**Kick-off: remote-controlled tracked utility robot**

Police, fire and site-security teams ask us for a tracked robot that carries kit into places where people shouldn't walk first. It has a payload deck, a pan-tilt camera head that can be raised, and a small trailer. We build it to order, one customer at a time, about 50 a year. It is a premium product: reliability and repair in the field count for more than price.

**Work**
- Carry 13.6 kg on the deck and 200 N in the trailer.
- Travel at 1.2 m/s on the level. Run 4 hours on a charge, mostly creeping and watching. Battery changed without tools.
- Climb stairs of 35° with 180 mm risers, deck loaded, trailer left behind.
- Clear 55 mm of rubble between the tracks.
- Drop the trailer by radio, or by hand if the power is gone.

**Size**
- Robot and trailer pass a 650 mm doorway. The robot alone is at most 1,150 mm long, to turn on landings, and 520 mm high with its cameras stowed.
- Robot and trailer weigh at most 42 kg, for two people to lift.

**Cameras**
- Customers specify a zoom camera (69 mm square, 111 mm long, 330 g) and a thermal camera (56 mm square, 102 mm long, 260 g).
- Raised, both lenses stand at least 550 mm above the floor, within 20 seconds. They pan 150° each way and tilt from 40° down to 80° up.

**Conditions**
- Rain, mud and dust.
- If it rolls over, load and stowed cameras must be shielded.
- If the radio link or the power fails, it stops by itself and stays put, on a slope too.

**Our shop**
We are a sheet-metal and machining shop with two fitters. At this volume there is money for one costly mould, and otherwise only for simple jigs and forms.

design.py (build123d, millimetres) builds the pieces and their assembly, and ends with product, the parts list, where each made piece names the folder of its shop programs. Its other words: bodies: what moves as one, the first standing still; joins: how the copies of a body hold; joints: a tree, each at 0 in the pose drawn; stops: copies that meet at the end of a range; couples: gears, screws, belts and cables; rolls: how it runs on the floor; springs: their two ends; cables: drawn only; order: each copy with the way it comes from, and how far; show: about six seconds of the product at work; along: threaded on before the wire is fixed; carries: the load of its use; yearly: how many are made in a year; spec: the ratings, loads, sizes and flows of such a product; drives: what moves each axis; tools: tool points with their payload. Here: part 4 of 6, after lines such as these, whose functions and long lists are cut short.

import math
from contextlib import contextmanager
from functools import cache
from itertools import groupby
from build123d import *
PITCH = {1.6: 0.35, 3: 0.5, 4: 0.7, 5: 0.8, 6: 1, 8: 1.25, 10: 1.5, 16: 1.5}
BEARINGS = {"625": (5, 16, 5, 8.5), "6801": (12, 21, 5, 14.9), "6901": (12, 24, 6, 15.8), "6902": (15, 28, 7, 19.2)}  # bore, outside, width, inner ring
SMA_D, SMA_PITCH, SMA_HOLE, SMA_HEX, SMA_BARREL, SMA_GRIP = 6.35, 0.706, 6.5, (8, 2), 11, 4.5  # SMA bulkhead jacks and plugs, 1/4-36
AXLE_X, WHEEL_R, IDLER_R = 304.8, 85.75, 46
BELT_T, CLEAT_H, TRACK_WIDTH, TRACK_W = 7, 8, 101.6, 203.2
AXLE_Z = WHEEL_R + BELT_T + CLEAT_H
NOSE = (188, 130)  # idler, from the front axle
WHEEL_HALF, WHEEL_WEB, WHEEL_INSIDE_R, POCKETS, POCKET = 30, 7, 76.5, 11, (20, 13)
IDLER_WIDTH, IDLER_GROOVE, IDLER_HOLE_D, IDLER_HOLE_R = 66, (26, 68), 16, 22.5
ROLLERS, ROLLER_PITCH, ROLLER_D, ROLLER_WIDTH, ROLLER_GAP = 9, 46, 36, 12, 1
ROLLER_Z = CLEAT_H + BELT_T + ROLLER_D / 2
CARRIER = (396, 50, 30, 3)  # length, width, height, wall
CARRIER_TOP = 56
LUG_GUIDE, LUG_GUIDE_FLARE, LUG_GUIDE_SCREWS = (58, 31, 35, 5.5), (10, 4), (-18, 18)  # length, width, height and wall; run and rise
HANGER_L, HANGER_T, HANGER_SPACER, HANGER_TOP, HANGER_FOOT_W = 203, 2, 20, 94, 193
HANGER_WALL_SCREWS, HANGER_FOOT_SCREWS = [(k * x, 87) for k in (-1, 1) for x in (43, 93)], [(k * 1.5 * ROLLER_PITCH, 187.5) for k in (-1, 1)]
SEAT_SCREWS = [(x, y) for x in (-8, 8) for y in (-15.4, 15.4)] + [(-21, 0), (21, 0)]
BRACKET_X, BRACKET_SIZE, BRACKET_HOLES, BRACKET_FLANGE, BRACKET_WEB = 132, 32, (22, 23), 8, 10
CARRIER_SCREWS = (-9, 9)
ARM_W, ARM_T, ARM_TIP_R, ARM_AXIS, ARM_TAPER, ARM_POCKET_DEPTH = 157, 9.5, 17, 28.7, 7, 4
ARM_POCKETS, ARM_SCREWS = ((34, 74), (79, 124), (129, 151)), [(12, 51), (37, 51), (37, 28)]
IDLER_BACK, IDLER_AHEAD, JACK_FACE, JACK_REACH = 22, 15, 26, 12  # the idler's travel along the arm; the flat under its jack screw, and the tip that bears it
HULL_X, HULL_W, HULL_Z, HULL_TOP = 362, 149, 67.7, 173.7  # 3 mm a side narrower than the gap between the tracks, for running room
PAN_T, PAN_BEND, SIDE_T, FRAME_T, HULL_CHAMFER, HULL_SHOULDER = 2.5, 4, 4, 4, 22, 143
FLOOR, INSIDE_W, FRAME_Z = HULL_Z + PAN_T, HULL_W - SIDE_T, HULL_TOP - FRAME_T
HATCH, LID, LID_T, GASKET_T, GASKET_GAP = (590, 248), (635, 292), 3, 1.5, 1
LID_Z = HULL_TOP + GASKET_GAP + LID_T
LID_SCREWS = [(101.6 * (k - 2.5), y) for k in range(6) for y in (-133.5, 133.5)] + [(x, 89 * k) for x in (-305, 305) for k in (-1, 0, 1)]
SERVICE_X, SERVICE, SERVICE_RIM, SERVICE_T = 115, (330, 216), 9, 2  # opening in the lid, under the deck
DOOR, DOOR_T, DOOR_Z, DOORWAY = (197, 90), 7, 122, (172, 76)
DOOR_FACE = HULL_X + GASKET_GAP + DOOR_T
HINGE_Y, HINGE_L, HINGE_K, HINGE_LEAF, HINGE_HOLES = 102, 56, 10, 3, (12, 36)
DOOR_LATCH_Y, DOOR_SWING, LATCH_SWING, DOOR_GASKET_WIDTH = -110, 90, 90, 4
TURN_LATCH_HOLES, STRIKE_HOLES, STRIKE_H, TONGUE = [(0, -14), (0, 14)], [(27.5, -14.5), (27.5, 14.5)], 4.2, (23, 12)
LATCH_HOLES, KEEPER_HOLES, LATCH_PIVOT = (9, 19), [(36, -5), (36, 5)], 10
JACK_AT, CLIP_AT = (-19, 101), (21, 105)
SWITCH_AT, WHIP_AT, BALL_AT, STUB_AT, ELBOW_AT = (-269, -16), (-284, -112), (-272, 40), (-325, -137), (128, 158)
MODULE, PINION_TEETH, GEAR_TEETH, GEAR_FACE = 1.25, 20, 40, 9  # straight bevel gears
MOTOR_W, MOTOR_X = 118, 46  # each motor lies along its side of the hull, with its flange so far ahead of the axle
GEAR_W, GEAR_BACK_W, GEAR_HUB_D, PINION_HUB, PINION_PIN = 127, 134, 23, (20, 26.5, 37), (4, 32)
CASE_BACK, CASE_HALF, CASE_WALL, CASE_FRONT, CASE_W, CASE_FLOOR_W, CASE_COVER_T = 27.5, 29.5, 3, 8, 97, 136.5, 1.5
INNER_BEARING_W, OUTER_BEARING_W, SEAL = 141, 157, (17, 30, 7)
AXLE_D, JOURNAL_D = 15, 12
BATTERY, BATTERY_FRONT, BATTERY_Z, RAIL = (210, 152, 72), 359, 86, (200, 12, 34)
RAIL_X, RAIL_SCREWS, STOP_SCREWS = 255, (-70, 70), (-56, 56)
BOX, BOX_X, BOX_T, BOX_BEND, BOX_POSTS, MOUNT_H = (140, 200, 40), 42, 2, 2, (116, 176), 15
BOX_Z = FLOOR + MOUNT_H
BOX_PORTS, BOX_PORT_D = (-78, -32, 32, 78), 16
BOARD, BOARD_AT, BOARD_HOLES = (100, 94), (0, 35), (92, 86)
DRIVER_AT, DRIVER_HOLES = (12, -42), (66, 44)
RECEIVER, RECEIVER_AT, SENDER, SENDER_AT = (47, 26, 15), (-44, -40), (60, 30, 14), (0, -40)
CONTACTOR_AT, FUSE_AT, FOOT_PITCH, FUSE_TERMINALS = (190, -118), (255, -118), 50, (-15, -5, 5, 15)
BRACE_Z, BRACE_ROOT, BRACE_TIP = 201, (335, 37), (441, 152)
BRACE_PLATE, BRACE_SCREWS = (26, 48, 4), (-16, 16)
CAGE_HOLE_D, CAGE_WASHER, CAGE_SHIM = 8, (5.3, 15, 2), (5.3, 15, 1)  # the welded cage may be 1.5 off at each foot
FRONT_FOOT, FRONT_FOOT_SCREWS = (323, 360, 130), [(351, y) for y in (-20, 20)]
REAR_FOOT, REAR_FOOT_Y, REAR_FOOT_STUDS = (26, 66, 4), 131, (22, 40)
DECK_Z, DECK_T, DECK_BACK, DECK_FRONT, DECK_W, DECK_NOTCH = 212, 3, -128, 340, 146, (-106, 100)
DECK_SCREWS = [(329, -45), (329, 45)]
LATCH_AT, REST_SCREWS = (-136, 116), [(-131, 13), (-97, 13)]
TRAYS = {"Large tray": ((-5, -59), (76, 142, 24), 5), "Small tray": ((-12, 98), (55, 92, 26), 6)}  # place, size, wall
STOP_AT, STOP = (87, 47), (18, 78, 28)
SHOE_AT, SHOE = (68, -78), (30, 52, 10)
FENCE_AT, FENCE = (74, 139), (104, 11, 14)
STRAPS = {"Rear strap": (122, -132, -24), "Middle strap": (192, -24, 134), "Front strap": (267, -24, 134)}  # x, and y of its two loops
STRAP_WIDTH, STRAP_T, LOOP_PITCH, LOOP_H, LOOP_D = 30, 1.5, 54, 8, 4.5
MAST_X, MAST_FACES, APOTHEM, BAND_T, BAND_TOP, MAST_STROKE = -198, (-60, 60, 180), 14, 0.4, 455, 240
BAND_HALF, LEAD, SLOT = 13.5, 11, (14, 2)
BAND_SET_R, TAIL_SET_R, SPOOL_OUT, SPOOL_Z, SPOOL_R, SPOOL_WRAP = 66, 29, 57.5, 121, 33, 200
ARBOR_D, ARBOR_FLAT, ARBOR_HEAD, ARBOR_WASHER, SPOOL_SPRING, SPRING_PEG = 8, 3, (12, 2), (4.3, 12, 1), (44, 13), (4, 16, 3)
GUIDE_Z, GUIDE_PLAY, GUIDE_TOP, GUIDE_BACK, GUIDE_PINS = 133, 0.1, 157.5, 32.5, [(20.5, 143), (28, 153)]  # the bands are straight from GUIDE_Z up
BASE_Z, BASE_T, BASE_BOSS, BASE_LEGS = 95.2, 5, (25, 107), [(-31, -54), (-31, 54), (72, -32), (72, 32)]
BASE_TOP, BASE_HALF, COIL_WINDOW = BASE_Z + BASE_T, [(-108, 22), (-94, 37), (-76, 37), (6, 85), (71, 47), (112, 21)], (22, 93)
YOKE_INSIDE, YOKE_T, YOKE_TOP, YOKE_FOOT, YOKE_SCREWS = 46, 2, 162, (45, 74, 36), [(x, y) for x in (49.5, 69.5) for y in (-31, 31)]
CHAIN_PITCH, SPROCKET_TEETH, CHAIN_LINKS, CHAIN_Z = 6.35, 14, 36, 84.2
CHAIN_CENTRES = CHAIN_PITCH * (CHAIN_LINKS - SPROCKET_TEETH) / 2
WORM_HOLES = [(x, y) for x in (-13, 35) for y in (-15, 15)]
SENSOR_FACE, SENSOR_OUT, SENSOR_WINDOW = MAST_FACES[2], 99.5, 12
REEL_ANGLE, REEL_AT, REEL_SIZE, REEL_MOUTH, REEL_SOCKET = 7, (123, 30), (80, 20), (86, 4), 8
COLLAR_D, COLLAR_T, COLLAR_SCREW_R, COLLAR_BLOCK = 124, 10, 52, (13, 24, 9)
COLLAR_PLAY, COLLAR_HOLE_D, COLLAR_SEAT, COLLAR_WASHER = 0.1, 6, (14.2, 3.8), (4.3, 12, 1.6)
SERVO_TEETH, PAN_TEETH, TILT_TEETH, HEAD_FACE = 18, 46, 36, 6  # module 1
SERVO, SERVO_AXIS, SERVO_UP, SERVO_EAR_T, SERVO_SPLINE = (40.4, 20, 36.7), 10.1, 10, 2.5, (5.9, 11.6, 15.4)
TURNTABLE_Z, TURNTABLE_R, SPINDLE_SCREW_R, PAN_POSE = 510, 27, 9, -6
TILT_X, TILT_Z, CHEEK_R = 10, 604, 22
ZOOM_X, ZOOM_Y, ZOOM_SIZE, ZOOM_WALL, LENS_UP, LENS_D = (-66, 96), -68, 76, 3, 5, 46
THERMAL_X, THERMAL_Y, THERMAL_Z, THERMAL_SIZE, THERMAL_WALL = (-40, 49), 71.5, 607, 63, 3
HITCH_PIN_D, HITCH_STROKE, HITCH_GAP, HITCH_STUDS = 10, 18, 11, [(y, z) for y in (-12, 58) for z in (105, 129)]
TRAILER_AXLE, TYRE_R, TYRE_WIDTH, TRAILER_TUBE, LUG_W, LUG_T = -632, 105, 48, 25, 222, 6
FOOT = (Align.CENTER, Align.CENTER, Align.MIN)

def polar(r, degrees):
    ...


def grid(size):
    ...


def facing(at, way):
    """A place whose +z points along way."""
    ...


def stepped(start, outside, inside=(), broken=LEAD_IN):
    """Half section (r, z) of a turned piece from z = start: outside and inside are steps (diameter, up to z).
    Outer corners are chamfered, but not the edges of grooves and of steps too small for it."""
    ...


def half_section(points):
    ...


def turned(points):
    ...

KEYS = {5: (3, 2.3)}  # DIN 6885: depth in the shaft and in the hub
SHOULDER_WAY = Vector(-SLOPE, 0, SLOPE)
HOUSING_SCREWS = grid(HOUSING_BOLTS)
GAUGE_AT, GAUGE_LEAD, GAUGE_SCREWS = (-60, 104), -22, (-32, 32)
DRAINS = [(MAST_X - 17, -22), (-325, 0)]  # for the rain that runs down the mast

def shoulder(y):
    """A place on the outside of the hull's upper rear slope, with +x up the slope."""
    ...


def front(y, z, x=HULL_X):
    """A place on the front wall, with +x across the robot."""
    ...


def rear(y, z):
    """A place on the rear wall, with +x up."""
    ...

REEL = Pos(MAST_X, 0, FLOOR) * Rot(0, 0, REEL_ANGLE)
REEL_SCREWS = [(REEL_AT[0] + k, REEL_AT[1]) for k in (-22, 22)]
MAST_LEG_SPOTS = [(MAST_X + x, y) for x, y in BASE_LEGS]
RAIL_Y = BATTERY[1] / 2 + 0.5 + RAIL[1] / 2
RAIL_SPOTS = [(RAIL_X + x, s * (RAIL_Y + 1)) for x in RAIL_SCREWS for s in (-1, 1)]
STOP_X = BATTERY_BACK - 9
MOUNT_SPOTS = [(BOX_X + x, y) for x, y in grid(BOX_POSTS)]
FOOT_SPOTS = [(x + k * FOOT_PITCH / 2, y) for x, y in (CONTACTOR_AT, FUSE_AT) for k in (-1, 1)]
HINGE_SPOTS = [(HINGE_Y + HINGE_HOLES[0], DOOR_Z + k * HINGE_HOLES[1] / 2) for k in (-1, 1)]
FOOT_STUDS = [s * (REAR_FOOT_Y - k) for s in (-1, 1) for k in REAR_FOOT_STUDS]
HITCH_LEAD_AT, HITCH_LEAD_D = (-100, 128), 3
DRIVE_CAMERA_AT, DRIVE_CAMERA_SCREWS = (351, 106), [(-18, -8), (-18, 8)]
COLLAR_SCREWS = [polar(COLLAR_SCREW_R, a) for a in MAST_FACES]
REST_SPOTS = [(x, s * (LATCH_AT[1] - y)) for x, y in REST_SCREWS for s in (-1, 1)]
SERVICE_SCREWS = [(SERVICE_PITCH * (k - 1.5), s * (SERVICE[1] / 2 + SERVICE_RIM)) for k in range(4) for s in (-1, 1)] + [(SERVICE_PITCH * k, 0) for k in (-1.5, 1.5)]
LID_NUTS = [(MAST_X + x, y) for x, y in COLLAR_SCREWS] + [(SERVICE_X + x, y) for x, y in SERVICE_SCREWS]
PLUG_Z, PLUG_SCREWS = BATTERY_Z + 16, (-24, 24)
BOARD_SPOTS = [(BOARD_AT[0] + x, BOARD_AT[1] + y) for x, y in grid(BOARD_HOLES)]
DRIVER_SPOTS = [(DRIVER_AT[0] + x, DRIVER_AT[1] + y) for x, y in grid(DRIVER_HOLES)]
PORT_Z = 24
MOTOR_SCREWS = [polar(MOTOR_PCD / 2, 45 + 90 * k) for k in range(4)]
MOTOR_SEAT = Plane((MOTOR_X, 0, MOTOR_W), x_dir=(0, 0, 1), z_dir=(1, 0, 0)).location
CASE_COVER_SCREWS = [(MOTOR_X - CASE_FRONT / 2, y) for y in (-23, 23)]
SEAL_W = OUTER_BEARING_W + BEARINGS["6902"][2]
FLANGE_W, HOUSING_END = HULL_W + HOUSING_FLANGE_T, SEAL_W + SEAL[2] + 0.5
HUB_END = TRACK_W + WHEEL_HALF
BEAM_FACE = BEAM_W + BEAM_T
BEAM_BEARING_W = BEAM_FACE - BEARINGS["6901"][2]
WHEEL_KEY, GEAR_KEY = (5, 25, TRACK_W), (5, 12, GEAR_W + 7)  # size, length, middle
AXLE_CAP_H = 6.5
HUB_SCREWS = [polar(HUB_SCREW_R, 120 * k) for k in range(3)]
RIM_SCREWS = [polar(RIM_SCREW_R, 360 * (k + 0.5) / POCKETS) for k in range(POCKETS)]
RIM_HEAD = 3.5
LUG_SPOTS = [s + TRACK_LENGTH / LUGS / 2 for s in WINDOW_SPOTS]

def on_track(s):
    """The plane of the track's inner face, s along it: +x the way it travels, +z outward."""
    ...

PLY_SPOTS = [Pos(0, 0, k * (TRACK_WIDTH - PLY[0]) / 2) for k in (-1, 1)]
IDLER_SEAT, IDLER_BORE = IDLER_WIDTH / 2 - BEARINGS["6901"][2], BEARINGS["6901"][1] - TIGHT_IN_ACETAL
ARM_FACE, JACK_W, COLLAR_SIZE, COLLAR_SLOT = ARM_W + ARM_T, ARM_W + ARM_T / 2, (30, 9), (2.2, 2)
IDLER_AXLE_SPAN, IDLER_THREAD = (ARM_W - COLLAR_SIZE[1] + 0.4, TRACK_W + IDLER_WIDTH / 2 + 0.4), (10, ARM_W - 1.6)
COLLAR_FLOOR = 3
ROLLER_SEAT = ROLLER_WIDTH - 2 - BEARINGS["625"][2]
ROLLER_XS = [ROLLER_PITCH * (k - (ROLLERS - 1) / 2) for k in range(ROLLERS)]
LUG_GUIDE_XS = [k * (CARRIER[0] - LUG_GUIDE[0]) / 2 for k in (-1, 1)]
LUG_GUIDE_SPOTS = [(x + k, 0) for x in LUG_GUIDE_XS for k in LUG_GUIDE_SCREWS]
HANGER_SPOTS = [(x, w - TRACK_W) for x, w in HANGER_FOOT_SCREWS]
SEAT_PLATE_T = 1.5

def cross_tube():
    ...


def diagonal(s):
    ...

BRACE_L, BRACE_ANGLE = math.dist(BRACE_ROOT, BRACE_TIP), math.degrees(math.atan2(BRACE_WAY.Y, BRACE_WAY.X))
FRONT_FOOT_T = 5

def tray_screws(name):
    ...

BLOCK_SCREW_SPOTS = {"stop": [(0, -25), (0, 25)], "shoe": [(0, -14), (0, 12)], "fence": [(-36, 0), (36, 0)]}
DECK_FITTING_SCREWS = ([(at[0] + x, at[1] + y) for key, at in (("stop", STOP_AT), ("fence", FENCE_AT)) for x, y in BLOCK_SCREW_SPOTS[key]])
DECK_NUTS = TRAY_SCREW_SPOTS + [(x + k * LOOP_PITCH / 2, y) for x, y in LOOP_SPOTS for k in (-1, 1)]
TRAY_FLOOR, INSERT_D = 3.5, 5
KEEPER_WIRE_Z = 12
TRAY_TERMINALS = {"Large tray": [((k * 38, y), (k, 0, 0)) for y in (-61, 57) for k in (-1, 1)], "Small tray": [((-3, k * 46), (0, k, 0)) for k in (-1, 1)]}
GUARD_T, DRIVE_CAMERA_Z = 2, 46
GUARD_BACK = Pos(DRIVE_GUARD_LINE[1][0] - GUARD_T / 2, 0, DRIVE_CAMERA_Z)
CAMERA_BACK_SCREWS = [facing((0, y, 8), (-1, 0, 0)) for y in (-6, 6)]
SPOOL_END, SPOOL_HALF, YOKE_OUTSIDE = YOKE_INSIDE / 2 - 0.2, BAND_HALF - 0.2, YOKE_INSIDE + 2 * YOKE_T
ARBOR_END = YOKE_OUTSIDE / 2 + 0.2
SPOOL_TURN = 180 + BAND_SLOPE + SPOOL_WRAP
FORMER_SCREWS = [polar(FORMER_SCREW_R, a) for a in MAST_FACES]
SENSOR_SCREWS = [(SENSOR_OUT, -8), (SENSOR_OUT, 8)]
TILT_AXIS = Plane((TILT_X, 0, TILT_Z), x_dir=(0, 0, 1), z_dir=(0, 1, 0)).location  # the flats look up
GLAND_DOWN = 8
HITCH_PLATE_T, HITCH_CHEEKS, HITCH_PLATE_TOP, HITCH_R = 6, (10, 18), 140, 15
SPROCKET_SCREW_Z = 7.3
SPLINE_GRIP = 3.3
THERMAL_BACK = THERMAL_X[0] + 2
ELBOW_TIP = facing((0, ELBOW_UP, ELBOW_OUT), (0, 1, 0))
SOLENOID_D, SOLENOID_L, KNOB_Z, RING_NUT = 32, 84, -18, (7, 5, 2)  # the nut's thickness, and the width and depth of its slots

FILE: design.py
NOSE_THREAD = (-RING_NUT[0] - PITCH[16], HITCH_CHEEKS[0] - 1)
PIN_BACK = KNOB_Z - 6


@cache
def make_solenoid():
    """The bracket's cheek begins at z = 0. Its nose, M16 x 1.5, has half a turn to spare either way, so the knob can be set where it is free."""
    with BuildPart() as solenoid:
        revolve(half_section(stepped(-SOLENOID_L, [(SOLENOID_D, NOSE_THREAD[0]), (16, NOSE_THREAD[1])], [(0, PIN_BACK - HITCH_STROKE), (HITCH_PIN_D + 0.05, NOSE_THREAD[1])], 0.8)), Axis.Z)
        with BuildSketch(Plane.YZ):
            with Locations((0, KNOB_Z - HITCH_STROKE / 2)):
                SlotCenterToCenter(HITCH_STROKE, 4.4, 90)
        extrude(amount=SOLENOID_D, mode=Mode.SUBTRACT)
    return solenoid.part


@cache
def make_ring_nut():
    """DIN 1804, M16 x 1.5."""
    thick, width, depth = RING_NUT
    with BuildPart() as nut:
        revolve(half_section(stepped(0, [(SOLENOID_D, thick)], [(16, thick)])), Axis.Z)
        with PolarLocations(SOLENOID_D / 2, 4):
            Box(2 * depth, width, thick, align=FOOT, mode=Mode.SUBTRACT)
    return nut.part


@cache
def make_hitch_pin():
    """Its knob, under the solenoid, draws it by hand"""
    with BuildPart() as pin:
        revolve(half_section(stepped(PIN_BACK, [(HITCH_PIN_D - 0.05, HITCH_CHEEKS[0] + HITCH_GAP + 6)], broken=1)), Axis.Z)
        with Locations(facing((0, 0, KNOB_Z), (1, 0, 0))):
            add(turned(stepped(0, [(4, SOLENOID_D / 2 + 1), (12, SOLENOID_D / 2 + 11)], broken=1)))
    return pin.part


RIM_D, HUB_L = 100, 44


@cache
def make_trailer_tyre():
    w, crown = TYRE_WIDTH / 2, TYRE_R - 3
    with BuildPart() as tyre:
        with BuildSketch(Plane.XZ) as section:
            Polygon((RIM_D / 2, 7 - w), (RIM_D / 2 + 12, -w), (crown, -w), (crown, w), (RIM_D / 2 + 12, w), (RIM_D / 2, w - 7), align=None)
            fillet(section.vertices().group_by(Axis.X)[-1], 16)
        revolve(axis=Axis.Z)
        with BuildPart(mode=Mode.PRIVATE) as knobs:
            for z, r, lean, start in ((-5, crown, 0, 0), (5, crown, 0, 6), (-16, crown - 2.6, 30, 6), (16, crown - 2.6, -30, 0)):
                with Locations((0, 0, z)), PolarLocations(r - 0.1, 30, start):
                    Box(6, 10.5, 7.5, rotation=(0, lean, 0))
        add(knobs.part)
    return tyre.part


@cache
def make_trailer_rim():
    w, r = TYRE_WIDTH / 2 - 7, RIM_D / 2
    half = [(8.05, HUB_L / 2 - 1), (15, HUB_L / 2 - 1), (17, 5), (r - 7, 5), (r - 3, w + 2), (r, w + 2)]
    with BuildPart() as rim:
        revolve(half_section([(x, -z) for x, z in half] + half[::-1]), Axis.Z)
        with PolarLocations(30, 5):
            Hole(8)
        with PolarLocations(31, 5, 36):  # rim bolts
            Cylinder(3.5, 17)
    return rim.part


# ======== Where each copy goes, in the order of assembly

places, pieces, bodies, joins, joints, couples, steps = {}, {}, {"hull": []}, [], [], [], [[]]
UP, DOWN, AHEAD, BEHIND, ACROSS = (0, 0, 1), (0, 0, -1), (1, 0, 0), (-1, 0, 0), (0, 1, 0)
SIDES = {"right": -1, "left": 1}
FLIP = Rot(180, 0, 0)
ROBOT = Location()


def xyz(v):
    return [round(c, 4) + 0.0 for c in Vector(v)]


def along(at, way=UP):
    """A direction of this place, in the robot's frame."""
    return xyz((at * Pos(*way)).position - at.position)


def copies(piece, spots, body="hull"):
    known = places.setdefault(piece, [])
    names = [f"{piece}-{len(known) + k + 1}" for k in range(len(spots))]
    known.extend(spots)
    bodies.setdefault(body, []).extend(names)
    return names


def step(names, way, travel, then=()):
    """`then`: the further moves, outward, of what has no straight way in."""
    steps[-1].append({"put": names, **({"path": [xyz(move) for move in (Vector(way) * travel, *then)]} if then else {"from": xyz(way), "travel": travel})})


def hatch(x=0, y=0):
    """The way from a corner of the hull out through its top."""
    return [(x, y, 0), (0, 0, 130)]


def put(piece, *spots, body="hull", way=UP, travel=30, then=(), **joined):
    """Copies come to their places from `way`, a direction of the first place. Gives the first one's name."""
    names = copies(piece, spots, body)
    step(names, along(spots[0], way), travel, then)
    joins.extend([name, other, how] for how, others in joined.items() for other in ([others] if isinstance(others, str) else others) for name in names)
    return names[0]


def lay(piece, at, how, body="hull"):
    """A band, chain or strap has no straight way in."""
    names = copies(piece, [at], body)
    steps[-1].append({"put": names, "in_place": how})
    return names[0]


def unit(fixed, moving, at, on, moves, way=UP, travel=30):
    """The two parts of a bought unit go in together."""
    names = copies(fixed, [at], on) + copies(moving, [at], moves)
    step(names, along(at, way), travel)
    return names


def bearing(name, at, outer, inner, way=UP, seat=None):
    for ring in ("Outer", "Inner"):
        pieces[f"{ring} ring {name}"] = {"bought": f"BEARING {name}"}
    rings = unit(f"Outer ring {name}", f"Inner ring {name}", at, outer, inner, way, BEARINGS[name][2] + 12)
    if seat:
        joins.append([rings[0], seat, "press"])
    return rings[1]


STANDARDS = {"Cap": "ISO4762", "Button": "ISO7380", "Sunk": "ISO10642", "Set": "ISO4026", "Hex": "ISO4017"}


def screws(head, d, length, spots, body="hull", then=(), finish="stainless steel"):
    piece = f"{head} screw M{d}x{length}"
    pieces[piece] = {"bought": f"{STANDARDS[head]} M{d}x{length}", "finish": finish}
    for _, alike in groupby(spots, along):
        put(piece, *alike, body=body, travel=length + 1, then=then)


def nuts(d, spots, body="hull", then=()):
    pieces[f"Lock nut M{d}"] = {"bought": f"ISO10511 M{d}", "finish": "stainless steel"}
    for _, alike in groupby(spots, along):
        put(f"Lock nut M{d}", *alike, body=body, travel=2 * d, then=then)


def clinch(d, spots, sheet, then=()):
    pieces[f"Clinch nut M{d}"] = {"bought": f"CLINCH M{d}"}
    put(f"Clinch nut M{d}", *spots, travel=6, then=then, press=sheet)


def aerial_jack(at, panel, then=()):
    """`at`: a place on the outside of a wall. Gives the place of the jack's tip."""
    tip = at * Pos(0, 0, SMA_BARREL - panel)
    put("Aerial jack", tip, way=DOWN, travel=SMA_BARREL + 1, then=then)
    put("Jack nut", at, travel=12)
    return tip


def on(at, spots, z=0):
    """Places on the face z of a piece."""
    return [at * Pos(x, y, z) for x, y in spots]


def under(at, spots, z=0):
    return [spot * FLIP for spot in on(at, spots, z)]


@contextmanager
def group(name, first, *then):
    """What is built aside, and then goes in; its moves lead from its place outward."""
    steps.append([])
    yield
    inside = steps.pop()
    steps[-1].append({"group": name, "steps": inside})
    step([f"@{name}"], Vector(first).normalized(), round(Vector(first).length), then)


def joint(name, parent, at, axis=None, kind="hinge", **more):
    joints.append({"name": name, "type": kind, "on": parent, "moves": name, "at": xyz(at.position), "axis": xyz(axis or along(at)), **more})


def side(s, x=0, z=0):
    """A place on the centre plane whose +z looks outward, and +y up."""
    return Plane((x, 0, z), x_dir=(-s, 0, 0), z_dir=(0, s, 0)).location


def forward(s, x, z):
    """The same, but with +x forward on both sides, so that +y is down on the left."""
    return Plane((x, 0, z), x_dir=AHEAD, z_dir=(0, s, 0)).location


def plate(s, inner, outer, x=0, z=0):
    """The place of a flat piece that lies the same way round on both sides."""
    return side(-1, x, z) * Pos(0, 0, inner if s < 0 else -outer)


def spin(degrees):
    return Rot(0, 0, degrees)


def meshed(angle, toward, count, mate):
    """How a pinion stands that lies in the direction `toward` from a wheel turned by `angle`."""
    return spin(toward + 180 + 180 / mate - (angle - toward) * count / mate)


def key_at(size, _, z, d):
    return Plane((d / 2 - KEYS[size][0], 0, z), x_dir=UP, z_dir=AHEAD).location


def wheel_phase(s, x):
    """The angle at which a wheel's pockets take the track's lugs."""
    lug = min((on_track(spot).origin - Vector(x, AXLE_Z) for spot in LUG_SPOTS), key=lambda v: v.length)
    return math.degrees(math.atan2(lug.Y, -s * lug.X)) + 360 / POCKETS * (x > 0)


# Screws without a lock nut are set with thread locker. It seals those that pass the hull's walls.

# ---- Hull
pan = put("Hull pan", ROBOT)
walls = {s: put("Hull side", plate(s, INSIDE_W, HULL_W), way=(0, 0, -s), weld=pan) for s in (-1, 1)}
frame = put("Hull frame", Pos(0, 0, FRAME_Z), weld=[pan, *walls.values()])
put("Clinch stud", *[shoulder(y) * Pos(0, 0, -PAN_T) for y in FOOT_STUDS], way=DOWN, travel=16, then=hatch(70), press=pan)
put("Clinch stud", *[facing((PAN_T - HULL_X, y, z), BEHIND) for y, z in HITCH_STUDS], way=DOWN, travel=16, then=hatch(70), press=pan)
clinch(5, under(ROBOT, FRONT_FOOT_SCREWS, FRAME_Z), frame, hatch(-80))
for s in (-1, 1):
    clinch(4, [facing((x, s * INSIDE_W, z), (0, -s, 0)) for x, z in HANGER_WALL_SCREWS], walls[s], hatch(y=-s * 30))
GAUGE = rear(*GAUGE_AT)
put("Charge gauge", GAUGE, glue=pan)  # by its adhesive gasket
screws("Button", 3, 12, on(GAUGE, [(0, y) for y in GAUGE_SCREWS], 4))
nuts(3, under(GAUGE, [(0, y) for y in GAUGE_SCREWS], -PAN_T), then=hatch(70))
put("Small grommet", rear(*HITCH_LEAD_AT), travel=6)
put("Drain valve", *on(ROBOT, DRAINS, FLOOR), way=DOWN, travel=6)

# ---- Drives and running gear
motors, tracks, drive_wheels = {}, {}, {}
for hand, s in reversed(SIDES.items()):
    out, case = Vector(0, s, 0), forward(s, -AXLE_X, AXLE_Z)
    brackets = [side(s, k * BRACKET_X, AXLE_Z) for k in (-1, 1)]
    put("Cross bracket", *brackets)
    screws("Button", 5, 12, [spot for at in brackets for spot in under(at, grid(BRACKET_HOLES), INSIDE_W)], then=hatch(y=-s * 30))
    with group(f"{hand} motor", out * -35, (50, 0, 0), (0, 0, 130)):
        put("Gear case", case)
        motor = case * MOTOR_SEAT * FLIP
        pinion = case * MOTOR_SEAT * Pos(0, 0, -MOTOR_X) * meshed(wheel_phase(s, -AXLE_X) + 180, 180, GEAR_TEETH, PINION_TEETH)
        with group(f"{hand} gear motor", (40, 0, 0)):
            motors[hand] = copies("Drive motor", [motor]) + copies("Drive motor shaft", [pinion * Pos(0, 0, MOTOR_X) * FLIP], f"{hand} motor")
            step(motors[hand], AHEAD, 32)
            small = put("Drive pinion", pinion, body=f"{hand} motor", way=DOWN)
            put("Pinion pin", pinion * facing((-PINION_HUB[0] / 2, 0, PINION_PIN[1]), AHEAD), body=f"{hand} motor", travel=22, press=[small, motors[hand][1]])
        screws("Cap", 4, 16, on(motor, MOTOR_SCREWS, CASE_FRONT))
        gear = side(s, -AXLE_X, AXLE_Z) * spin(wheel_phase(s, -AXLE_X))
        large = put("Drive gear", gear, body=f"{hand} drive", way=along(gear.inverse(), BEHIND), travel=60)  # it lies in the case until its axle is pushed through
    joint(f"{hand} motor", "hull", motor, AHEAD)

    axles = {}
    for x, body in ((-AXLE_X, f"{hand} drive"), (AXLE_X, f"{hand} front wheel")):
        at, driven = side(s, x, AXLE_Z), x < 0
        turning = at * spin(wheel_phase(s, x))
        with group(f"{body} housing", out * 40):
            housing = put("Axle housing", at)  # on flange sealant
            rings = [bearing("6902", at * Pos(0, 0, w), "hull", body, way, housing) for w, way in ((INNER_BEARING_W, DOWN), (OUTER_BEARING_W, UP))]
            put("Shaft seal", at * Pos(0, 0, SEAL_W + SEAL[2]) * FLIP, way=DOWN, press=housing)
            shaft = put("Drive axle" if driven else "Front axle", turning, body=body, travel=60, press=rings)
            if driven:
                put("Gear key", turning * key_at(*GEAR_KEY, AXLE_D), body=body)
            else:
                put("Circlip 15", turning * Pos(0, 0, INNER_BEARING_W - 1), body=body, way=DOWN, snap=shaft)
        screws("Cap", 5, 16, on(at, HOUSING_SCREWS, FLANGE_W))
        if driven:
            put("Circlip 15", turning * Pos(0, 0, GEAR_W - 1), body=body, way=DOWN, travel=50, then=hatch(40), snap=shaft)
            put("Gear cover", case, way=DOWN, travel=50, then=hatch(50))
            screws("Button", 3, 8, under(case, CASE_COVER_SCREWS, CASE_W - CASE_COVER_T), then=hatch(y=-s * 10))
        else:
            nuts(5, under(at, HOUSING_SCREWS, INSIDE_W), then=hatch(-60, -s * 30))
        joint(body, "hull", at * Pos(0, 0, TRACK_W), ACROSS)
        axles[body] = shaft, turning
    couples.append({"follows": f"{hand} motor", "drive": f"{hand} drive", "ratio": -s * GEAR_TEETH / PINION_TEETH, "between": [small, large]})

    put("Arm pad", plate(s, HULL_W, ARM_W, AXLE_X, AXLE_Z), way=(0, 0, -s))
    put(f"{hand.title()} nose arm", forward(s, AXLE_X, AXLE_Z) * Pos(0, 0, ARM_FACE))
    screws("Cap", 6, 20, [facing((AXLE_X + x, s * INSIDE_W, AXLE_Z + z), -out) for x, z in ARM_SCREWS], then=hatch(-80, -s * 30))

    with group(f"{hand} carrier", out * 90):
        carrier = Pos(0, s * TRACK_W, CARRIER_TOP) * spin(90 - 90 * s)
        put("Roller carrier", carrier)
        for k, (x, face) in enumerate((x, face) for face in (-1, 1) for x in ROLLER_XS):
            at, body = carrier * facing((x, face * CARRIER[1] / 2, ROLLER_Z - CARRIER_TOP), (0, face, 0)), f"{hand} roller {k + 1}"
            put("Roller spacer", at)
            with group(body, out * face * 20):
                roller = put("Roller", at * Pos(0, 0, ROLLER_GAP), body=body)
                bearing("625", at * Pos(0, 0, ROLLER_GAP + ROLLER_SEAT), body, "hull", seat=roller)
            screws("Button", 5, 20, [at * Pos(0, 0, ROLLER_GAP + ROLLER_SEAT + BEARINGS["625"][2])])
            nuts(5, [at * Pos(0, 0, -CARRIER[3]) * FLIP], then=[(0, 0, -30)])
            joint(body, "hull", at * Pos(0, 0, ROLLER_WIDTH / 2), ACROSS)
        put("Lug guide", *on(carrier, [(x, 0) for x in LUG_GUIDE_XS], -CARRIER[3]), way=DOWN, travel=40)
        screws("Button", 4, 16, under(carrier, LUG_GUIDE_SPOTS, -CARRIER[3] - LUG_GUIDE[3]))
        nuts(4, on(carrier, LUG_GUIDE_SPOTS))
    screws("Button", 5, 12, under(carrier, [(k * BRACKET_X, y) for k in (-1, 1) for y in CARRIER_SCREWS], -CARRIER[3]))
    put("Charge jack" if s < 0 else "Breather", side(s, *JACK_AT) * Pos(0, 0, HULL_W))
    put("Carrier hanger", spin(90 - 90 * s), travel=50)
    hanger = [facing((x, s * HULL_W, z), out) for x, z in HANGER_WALL_SCREWS]
    for at in hanger:
        put("Hanger spacer", at, way=along(at.inverse(), UP), travel=20)
    screws("Button", 4, 30, [at * Pos(0, 0, HANGER_SPACER + HANGER_T) for at in hanger], finish="blackened steel")
    screws("Button", 4, 12, on(carrier, HANGER_SPOTS, HANGER_T))
    nuts(4, under(carrier, HANGER_SPOTS, -CARRIER[3]))

    wheels = {}
    for body, (shaft, turning) in axles.items():
        put("Wheel key", turning * key_at(*WHEEL_KEY, AXLE_D), body=body, travel=5)
        wheel = turning * Pos(0, 0, TRACK_W)
        with group(body, out * 80):
            put("Wheel hub", wheel, body=body)
            put("Wheel disc", wheel, body=body)
            screws("Sunk", 5, 12, on(wheel, HUB_SCREWS, WHEEL_HALF), body)
            wheels[body] = put("Wheel drum", wheel, body=body, way=DOWN, travel=60)
            screws("Cap", 3, 12, on(wheel, RIM_SCREWS, WHEEL_HALF - RIM_HEAD), body)
        put("Circlip 15", turning * Pos(0, 0, HUB_END), body=body, snap=shaft)

    nose = side(s, AXLE_X + NOSE[0], AXLE_Z + NOSE[1])
    stub = put("Idler axle", nose * spin(-s * ARM_AXIS))
    jack = Plane((AXLE_X + NOSE[0], s * JACK_W, AXLE_Z + NOSE[1]), x_dir=ACROSS, z_dir=(1, 0, math.tan(math.radians(ARM_AXIS))))
    screws("Hex", 5, 50, [jack.offset(JACK_FACE).location])  # a spanner reaches it from between the tracks
    put("Idler nut", nose * Pos(0, 0, ARM_W) * FLIP, travel=12)
    with group(f"{hand} idler", out * 80):
        wheels[f"{hand} idler"] = idler = put("Idler", nose * Pos(0, 0, TRACK_W), body=f"{hand} idler")
        rings = [bearing("6901", nose * Pos(0, 0, TRACK_W + z), f"{hand} idler", "hull", way, idler) for z, way in ((-IDLER_WIDTH / 2, DOWN), (IDLER_SEAT, UP))]
    joins += [[ring, stub, "press"] for ring in rings]
    put("Idler collar", nose * Pos(0, 0, IDLER_AXLE_SPAN[1]) * spin(s * 30))
    screws("Cap", 6, 16, [nose * Pos(0, 0, IDLER_AXLE_SPAN[1] + COLLAR_FLOOR)])
    joint(f"{hand} idler", "hull", nose * Pos(0, 0, TRACK_W), ACROSS)

    belt = side(-1) * Pos(0, 0, -s * TRACK_W)
    cords = [lay("Track cord", belt * at, "wound") for at in PLY_SPOTS]
    tracks[hand] = lay("Track", belt, "wound")
    joins += [[tracks[hand], cord, "overmould"] for cord in cords]
    drive_wheels[hand] = wheels.pop(f"{hand} drive")
    couples += [{"follows": body, "drive": f"{hand} drive", "between": [wheel, drive_wheels[hand]], "belt": tracks[hand]} for body, wheel in wheels.items()]

    face = forward(s, 0, AXLE_Z) * Pos(0, 0, BEAM_FACE)
    with group(f"{hand} beam", out * 30):
        beam = put("Side beam", face)
        for (body, (shaft, turning)), seat in zip(axles.items(), (None, beam)):
            bearing("6901", turning * Pos(0, 0, BEAM_BEARING_W), "hull", body, seat=seat)
        put("Seat plate", face * Pos(-AXLE_X, 0))
        screws("Button", 3, 8, on(face * Pos(-AXLE_X, 0), SEAT_SCREWS, SEAT_PLATE_T))
    screws("Button", 5, 16, [spot for at in brackets for spot in on(at, grid(BRACKET_HOLES), BEAM_FACE)])
    for body, (shaft, turning) in axles.items():
        put("Axle cap", turning * Pos(0, 0, BEAM_FACE), body=body)
        screws("Button", 5, 16, [turning * Pos(0, 0, BEAM_FACE + AXLE_CAP_H)], body)  # it holds the bearing only; the key drives the wheel

    clip = side(-s, *CLIP_AT) * Pos(0, 0, -INSIDE_W)
    put("Cable clip", clip, travel=10, then=hatch(y=-s * 30))
    screws("Button", 5, 16, [side(s, *CLIP_AT) * Pos(0, 0, HULL_W)])
    nuts(5, [clip * Pos(0, 0, 2)], then=hatch(y=-s * 30))

# ---- Mast drive
MAST = Pos(MAST_X, 0, 0)
WORM, SENSOR = MAST * Pos(CHAIN_CENTRES, 0, BASE_TOP), MAST * spin(SENSOR_FACE) * Pos(SENSOR_OUT, 0, BASE_TOP)


def sprocket(piece, x, body, screw):
    name = put(piece, MAST * Pos(x, 0, CHAIN_Z), body=body, way=DOWN)
    screws("Set", 4, screw, [MAST * facing((x + 11, 0, CHAIN_Z + SPROCKET_SCREW_Z), AHEAD)], body)
    return name


with group("mast drive", (0, 0, 30), (15, 0, 0), (0, 0, 100)):
    base = put("Mast base", MAST)
    rings = [bearing("6801", MAST * Pos(0, 0, z), "hull", "mast rotor", way, base) for z, way in ((BASE_BOSS[1] - 5, UP), (BASE_Z, DOWN))]
    put("Band former", MAST)
    screws("Button", 3, 12, under(MAST, FORMER_SCREWS, BASE_Z))
    rotor = put("Mast rotor", MAST * spin(MAST_FACES[0]), body="mast rotor", travel=60, press=rings)
    sprockets = [sprocket("Rotor sprocket", 0, "mast rotor", 5)]
    for letter, angle in zip("ABC", MAST_FACES):
        at = MAST * spin(angle)
        legs = at * side(-1)
        arbor = legs * Pos(SPOOL_OUT, SPOOL_Z)
        with group(f"cassette {letter}", polar(3, angle), (0, 0, 90)):
            yoke = put("Spool yoke", at)
            guide = put("Band guide", legs, way=(0, -1, 0), travel=60)
            put("Dowel pin", *on(legs, GUIDE_PINS, -YOKE_OUTSIDE / 2), travel=52, press=[yoke, guide])
            with group(f"spool {letter}", polar(70, angle)):
                put("Band spool", arbor * spin(SPOOL_TURN))
                put("Spool spring", arbor)
            put("Spool arbor", arbor, way=DOWN, travel=55)
            put("Arbor washer", arbor * Pos(0, 0, ARBOR_END), travel=6)
            screws("Button", 4, 8, [arbor * Pos(0, 0, ARBOR_END + ARBOR_WASHER[2])])
        screws("Button", 4, 8, on(at, YOKE_SCREWS, BASE_TOP + YOKE_T))
    # Each spool is wound up by three turns and takes its band's tail. The three heads are fed up between guides and former
    # until the rotor's thread takes them, and zip as it turns.
    bands = [lay(f"Mast band {letter}", MAST * spin(angle), "wound", "mast") for letter, angle in zip("ABC", MAST_FACES)]
    put("Mast sensor", SENSOR, way=AHEAD, travel=10)
    screws("Button", 3, 6, on(MAST * spin(SENSOR_FACE), SENSOR_SCREWS, BASE_TOP + 2))
    worm = unit("Mast motor", "Mast motor shaft", WORM, "hull", "mast motor")
    screws("Cap", 4, 10, under(WORM, WORM_HOLES, -BASE_T))
    sprockets.append(sprocket("Motor sprocket", CHAIN_CENTRES, "mast motor", 8))
    chain = lay("Chain", MAST * Pos(0, 0, CHAIN_Z), "wound")
    put("Standoff M4x25", *on(MAST, BASE_LEGS, FLOOR), way=DOWN)
    screws("Cap", 4, 12, on(MAST, BASE_LEGS, BASE_TOP))
    with group("cable reel", (0, 0, -110)):  # its lead is threaded through the liner before the plug is fitted
        reel = put("Cable reel", REEL)
        put("Cable liner", REEL, way=BEHIND, travel=REEL_SOCKET + 4, glue=reel)
screws("Button", 4, 8, under(REEL, REEL_SCREWS, -PAN_T))
screws("Button", 4, 10, under(ROBOT, MAST_LEG_SPOTS, HULL_Z))
joint("mast", "hull", MAST * Pos(0, 0, LID_Z), kind="slide", range=[-MAST_STROKE, 0])
joint("mast rotor", "hull", MAST * Pos(0, 0, BASE_TOP))
joint("mast motor", "hull", WORM)
couples += [{"follows": "mast rotor", "drive": "mast", "ratio": -360 / LEAD, "between": [rotor, bands[0]]},
            {"follows": "mast motor", "drive": "mast rotor", "between": sprockets[::-1], "belt": chain}]

# ---- Battery bay and electronics
for s in (-1, 1):
    put("Battery rail", Pos(RAIL_X, s * RAIL_Y, FLOOR) * spin(90 - 90 * s), travel=50, then=hatch(-80))
with group("battery stop", (0, 0, 120)):
    stop = put("Battery stop", Pos(STOP_X, 0, FLOOR))
    put("Battery plug", Pos(STOP_X - 5, 0, PLUG_Z), way=BEHIND)
    screws("Cap", 3, 10, [facing((STOP_X - 8, y, PLUG_Z), BEHIND) for y in PLUG_SCREWS])
    put("Battery pad", *[front(y, PLUG_Z, STOP_X + 5) for y in (-45, 45)], glue=stop)
for piece, at in (("Contactor", CONTACTOR_AT), ("Fuse holder", FUSE_AT)):
    put(piece, Pos(*at, FLOOR), travel=35, then=hatch(y=30))

screws("Button", 4, 12, under(ROBOT, RAIL_SPOTS, HULL_Z))
screws("Button", 4, 10, under(ROBOT, [(STOP_X, y) for y in STOP_SCREWS] + FOOT_SPOTS, HULL_Z))
TRAY = Pos(BOX_X, 0, BOX_Z)
COVER = TRAY * Pos(0, 0, BOX_T + BOX[2])
with group("electronics", (0, 0, 120)):
    tray_copy = put("Box tray", TRAY)
    for k in (-1, 1):
        put("Large grommet", *[TRAY * facing((k * BOX[0] / 2, y, PORT_Z), (k, 0, 0)) for y in BOX_PORTS], travel=6)
    put("Rubber mount", *on(TRAY, grid(BOX_POSTS), -MOUNT_H), way=DOWN)
    put("Standoff M4x40", *on(TRAY, grid(BOX_POSTS), BOX_T))
    put("Motor driver", TRAY * Pos(*DRIVER_AT, BOX_T))
    put("Standoff M3x10", *on(TRAY, BOARD_SPOTS, BOX_T))
    screws("Button", 3, 6, under(TRAY, DRIVER_SPOTS + BOARD_SPOTS))
    put("Power board", TRAY * Pos(*BOARD_AT, BOX_T + 10))
    screws("Button", 3, 6, on(TRAY, BOARD_SPOTS, BOX_T + 11.6))
    put("Receiver", TRAY * Pos(*RECEIVER_AT, BOX_T) * spin(90), glue=tray_copy)  # it and the video sender sit on hook-and-loop tape
    cover = put("Box cover", COVER, travel=60)
    screws("Button", 4, 8, on(COVER, grid(BOX_POSTS), BOX_T))
    put("Video sender", COVER * Pos(*SENDER_AT, BOX_T), glue=cover)
screws("Button", 4, 8, under(ROBOT, MOUNT_SPOTS, HULL_Z))


# ---- Battery and door
put("Door gasket", front(0, DOOR_Z), glue=pan)
put("Battery", Pos(BATTERY_FRONT, 0, BATTERY_Z), body="battery", way=AHEAD, travel=BATTERY[0] + 10)
HINGE, DOOR_LATCH = front(HINGE_Y, DOOR_Z, DOOR_FACE), front(DOOR_LATCH_Y, DOOR_Z, DOOR_FACE)
put("Hinge pad", HINGE * Pos(HINGE_HOLES[0], 0))
put("Latch pad", DOOR_LATCH)  # both pads are bedded in flange sealant
with group("door", (30, 0, 0)):
    door = put("Door", front(0, DOOR_Z, DOOR_FACE), body="door")
    put("Battery pad", front(0, PLUG_Z + 2, DOOR_FACE - DOOR_T) * FLIP, body="door", glue=door)
    unit("Fixed leaf", "Moving leaf", HINGE, "hull", "door")
    screws("Button", 4, 10, [front(y - 2 * HINGE_HOLES[0], z, DOOR_FACE + HINGE_LEAF) for y, z in HINGE_SPOTS], "door")
    put("Latch strike", DOOR_LATCH, body="door")
    screws("Button", 3, 8, on(DOOR_LATCH, STRIKE_HOLES, 1.5), "door")
screws("Button", 4, 20, [front(y, z, DOOR_FACE + HINGE_LEAF) for y, z in HINGE_SPOTS])
nuts(4, [front(y, z, HULL_X - PAN_T) * FLIP for y, z in HINGE_SPOTS], then=[(0, 0, 15), *hatch(-70)])
turn_latch = unit("Turn latch base", "Turn latch lever", DOOR_LATCH, "hull", "door latch")
screws("Button", 3, 20, on(DOOR_LATCH, TURN_LATCH_HOLES, 1.5))
nuts(3, under(DOOR_LATCH, TURN_LATCH_HOLES, HULL_X - PAN_T - DOOR_FACE), then=[(-4, 0, 0), (0, 0, 25), *hatch(-70, 10)])
joint("door latch", "hull", DOOR_LATCH * Pos(0, 0, STRIKE_H), range=[0, LATCH_SWING], holds_by=turn_latch)
joint("door", "hull", HINGE * Pos(0, 0, HINGE_K / 2), UP, range=[0, DOOR_SWING], after={"door latch": LATCH_SWING})
joint("battery", "hull", Pos(BATTERY_FRONT, 0, BATTERY_Z + 6), AHEAD, "slide", range=[0, BATTERY[0] + 10], comes_out=True, after={"door latch": LATCH_SWING, "door": DOOR_SWING})

# ---- Lid, aerials and driving camera
# The jacks' leads are led forward as they go in, and are plugged into the radios through the service opening.
jacks = {"Stub aerial": aerial_jack(Pos(*STUB_AT, HULL_TOP), FRAME_T, hatch(60, 30))}
elbow = aerial_jack(front(*ELBOW_AT), PAN_T, [(0, -15, 0), *hatch(-70)])
put("Aerial elbow", elbow, travel=10)
put("Front aerial", elbow * ELBOW_TIP, travel=10)
put("Lid gasket", Pos(0, 0, HULL_TOP), travel=300)
put("Shim", *on(ROBOT, LID_SCREWS, HULL_TOP), travel=4)
LID_TOP = Pos(0, 0, LID_Z)
with group("lid", (0, 0, 300)):
    lid = put("Lid", LID_TOP)
    clinch(4, under(LID_TOP, LID_NUTS, -LID_T), lid)
    jacks |= {name: aerial_jack(LID_TOP * Pos(*at), LID_T) for name, at in (("Whip aerial", WHIP_AT), ("Ball aerial", BALL_AT))}
    for hand, s in SIDES.items():
        put(f"{hand.title()} deck rest", Pos(0, s * LATCH_AT[1]))
    screws("Button", 4, 12, under(LID_TOP, REST_SPOTS, -LID_T))
    put("Main switch", LID_TOP * Pos(*SWITCH_AT))
    put("Panel nut", *under(LID_TOP, [SWITCH_AT], -LID_T))
screws("Sunk", 4, 8, on(LID_TOP, LID_SCREWS))
COLLAR, SERVICE_COVER, covers = MAST * LID_TOP, Pos(SERVICE_X, 0, LID_Z), {}
for cover, foam, at, spots, travel in (("Mast collar", "Collar gasket", COLLAR, COLLAR_SCREWS, 300), ("Service cover", "Service gasket", SERVICE_COVER, SERVICE_SCREWS, 40)):
    put(foam, at, travel=travel)
    put("Shim", *on(at, spots), travel=4)
    covers[cover] = put(cover, at * Pos(0, 0, GASKET_GAP), travel=travel)
put("Collar washer", *on(COLLAR, COLLAR_SCREWS, GASKET_GAP + COLLAR_T - COLLAR_SEAT[1]), travel=6)
screws("Button", 4, 16, on(COLLAR, COLLAR_SCREWS, GASKET_GAP + COLLAR_T - COLLAR_SEAT[1] + COLLAR_WASHER[2]))
screws("Button", 4, 8, on(SERVICE_COVER, SERVICE_SCREWS, GASKET_GAP + SERVICE_T))
GUARD = Pos(*DRIVE_CAMERA_AT, HULL_TOP)
put("Cable gland", GUARD)
with group("driving camera", (0, 0, 40)):
    put("Drive camera guard", GUARD)
    put("Drive camera", GUARD * GUARD_BACK * Pos(GUARD_T, 0), way=AHEAD)
    screws("Button", 3, 6, [GUARD * GUARD_BACK * at for at in CAMERA_BACK_SCREWS])
screws("Button", 4, 8, on(GUARD, DRIVE_CAMERA_SCREWS, GUARD_T))

# ---- Cage and deck
with group("cage", SHOULDER_WAY * 12, (0, 0, 330)):
    foot = put("Front cage foot", ROBOT)
    braces = []
    for s in (-1, 1):
        braces.append(put("Cage brace", Pos(BRACE_ROOT[0], s * BRACE_ROOT[1], BRACE_Z) * spin(s * BRACE_ANGLE) * Rot(90 - 90 * s, 0, 0), way=AHEAD, weld=foot))
        put("Brace plate", side(s, BRACE_TIP[0], BRACE_Z) * Pos(0, 0, BRACE_TIP[1]), weld=braces[-1])
    top = put("Cage hoop", ROBOT, weld=braces)
    rails = [put("Right cage rail", ROBOT, way=(0, -1, 0), weld=top)]
    cross = put("Cage cross tube", cross_tube()[1], weld=rails[0])
    rails.append(put("Left cage rail", ROBOT, way=ACROSS, weld=[top, cross]))
    for (hand, s), rail in zip(SIDES.items(), rails):
        put(f"{hand.title()} cage diagonal", diagonal(s)[1], way=along(diagonal(s)[1].inverse(), (-1, -s, 0)), travel=60, weld=[top, rail])
        put("Rear cage foot", shoulder(s * REAR_FOOT_Y) * spin(90 + 90 * s), way=DOWN, weld=rail)
ON_WASHER = Pos(0, 0, CAGE_WASHER[2])
rear_feet, front_feet = [shoulder(y) * Pos(0, 0, REAR_FOOT[2]) for y in FOOT_STUDS], on(ROBOT, FRONT_FOOT_SCREWS, HULL_TOP + FRONT_FOOT_T)
put("Cage washer", *rear_feet, travel=10)
nuts(5, [at * ON_WASHER for at in rear_feet])
put("Cage washer", *front_feet, travel=10)
screws("Cap", 5, 16, [at * ON_WASHER for at in front_feet])
for s in (-1, 1):
    brace_feet = under(side(s, BRACE_TIP[0], BRACE_Z), [(0, k) for k in BRACE_SCREWS], BRACE_TIP[1])
    put("Cage shim", *[at * Pos(0, 0, BRACE_TIP[1] - ARM_W) for at in brace_feet], way=(s, 0, 0), travel=30)  # none, one or two, to fill the gap to the arm
    put("Cage washer", *brace_feet, travel=8)
    screws("Button", 5, 12, [at * ON_WASHER for at in brace_feet], then=[(0, -s * 12, 0), (130, 0, 0)])
for name, tip in jacks.items():
    put(name, tip, travel=6)

DECK, wire_ends = Pos(0, 0, DECK_Z), []
DECK_LATCHES = {f"{hand} deck latch": DECK * Pos(LATCH_AT[0], s * LATCH_AT[1]) for hand, s in SIDES.items()}
with group("deck", (0, 0, 90), (0, -420, 0)):
    put("Deck", DECK)
    for name, (at, *_) in TRAYS.items():
        box = put(name, DECK * Pos(*at))
        screws("Sunk", 4, 12, on(DECK * Pos(*at), tray_screws(name), TRAY_FLOOR))
        for spot, way in TRAY_TERMINALS[name]:
            wire_ends.append(DECK * Pos(*at) * Plane((*spot, KEEPER_WIRE_Z), x_dir=Vector(UP).cross(Vector(way)), z_dir=way).location)
            put("Insert", wire_ends[-1], travel=6, press=box)  # melted in, knurled
            put("Wire eye", wire_ends[-1], travel=3)
            screws("Button", 4, 6, [wire_ends[-1] * Pos(0, 0, 1)])
    put("Deck shoe", DECK * Pos(*SHOE_AT))
    screws("Sunk", 4, 12, on(DECK * Pos(*SHOE_AT), BLOCK_SCREW_SPOTS["shoe"], TRAY_FLOOR))
    put("Deck stop", DECK * Pos(*STOP_AT))
    put("Deck fence", DECK * Pos(*FENCE_AT))
    screws("Button", 4, 12, under(DECK, DECK_FITTING_SCREWS, -DECK_T))
    for name, (x, *ys) in STRAPS.items():
        loops = [put("Footman loop", DECK * Pos(x, y)) for y in ys]
        screws("Sunk", 4, 12, on(DECK, [(x + k * LOOP_PITCH / 2, y) for y in ys for k in (-1, 1)], 3.2))
        webbing = lay(name, DECK * Pos(x, 0), "threaded")
        joins += [[webbing, loop, "tie"] for loop in loops]  # sewn round one loop, and buckled round the other
    nuts(4, under(DECK, DECK_NUTS, -DECK_T))
    for at in DECK_LATCHES.values():
        put("Latch keeper", at)
        screws("Button", 3, 6, on(at, KEEPER_HOLES, 1.5))
screws("Button", 4, 10, on(DECK, DECK_SCREWS))
for name, at in DECK_LATCHES.items():  # over-centre latches, which stay shut by themselves
    parts = unit("Latch base", "Latch lever", at, "hull", name)
    screws("Button", 3, 8, on(at, [(k, 0) for k in LATCH_HOLES], 1.5))
    joint(name, "hull", at * Pos(0, 0, LATCH_PIVOT), (0, -1, 0), range=[0, LATCH_SWING], holds_by=parts)

# ---- Head
PAN = MAST * spin(PAN_POSE)
CHEEKS, TILT = PAN * side(-1), PAN * TILT_AXIS
ZOOM, THERMAL = PAN * Pos(0, ZOOM_Y, TILT_Z), PAN * Pos(0, THERMAL_Y, THERMAL_Z)
ZOOM_BACK = ZOOM * Plane((ZOOM_X[0], 0, 0), x_dir=(0, -1, 0), z_dir=BEHIND).location
GLANDS = [ZOOM_BACK * Pos(0, -GLAND_DOWN), THERMAL * facing((THERMAL_BACK, 0, -GLAND_DOWN), BEHIND)]
PINION_Z = SERVO_SPLINE[2] - SPLINE_GRIP


def servo(axis, at, turning, parent, way=UP, travel=30):
    """`turning`: the place of its output."""
    parts = copies(f"{axis} servo", [at], parent) + copies(f"{axis} servo output", [turning], f"{axis.lower()} servo")
    step(parts, along(at, way), travel)
    return parts


def servo_pinion(at, body):
    name = put("Servo pinion", at * Pos(0, 0, PINION_Z), body=body)
    screws("Button", 3, 6, [at * Pos(0, 0, PINION_Z + HEAD_FACE)], body)
    return name
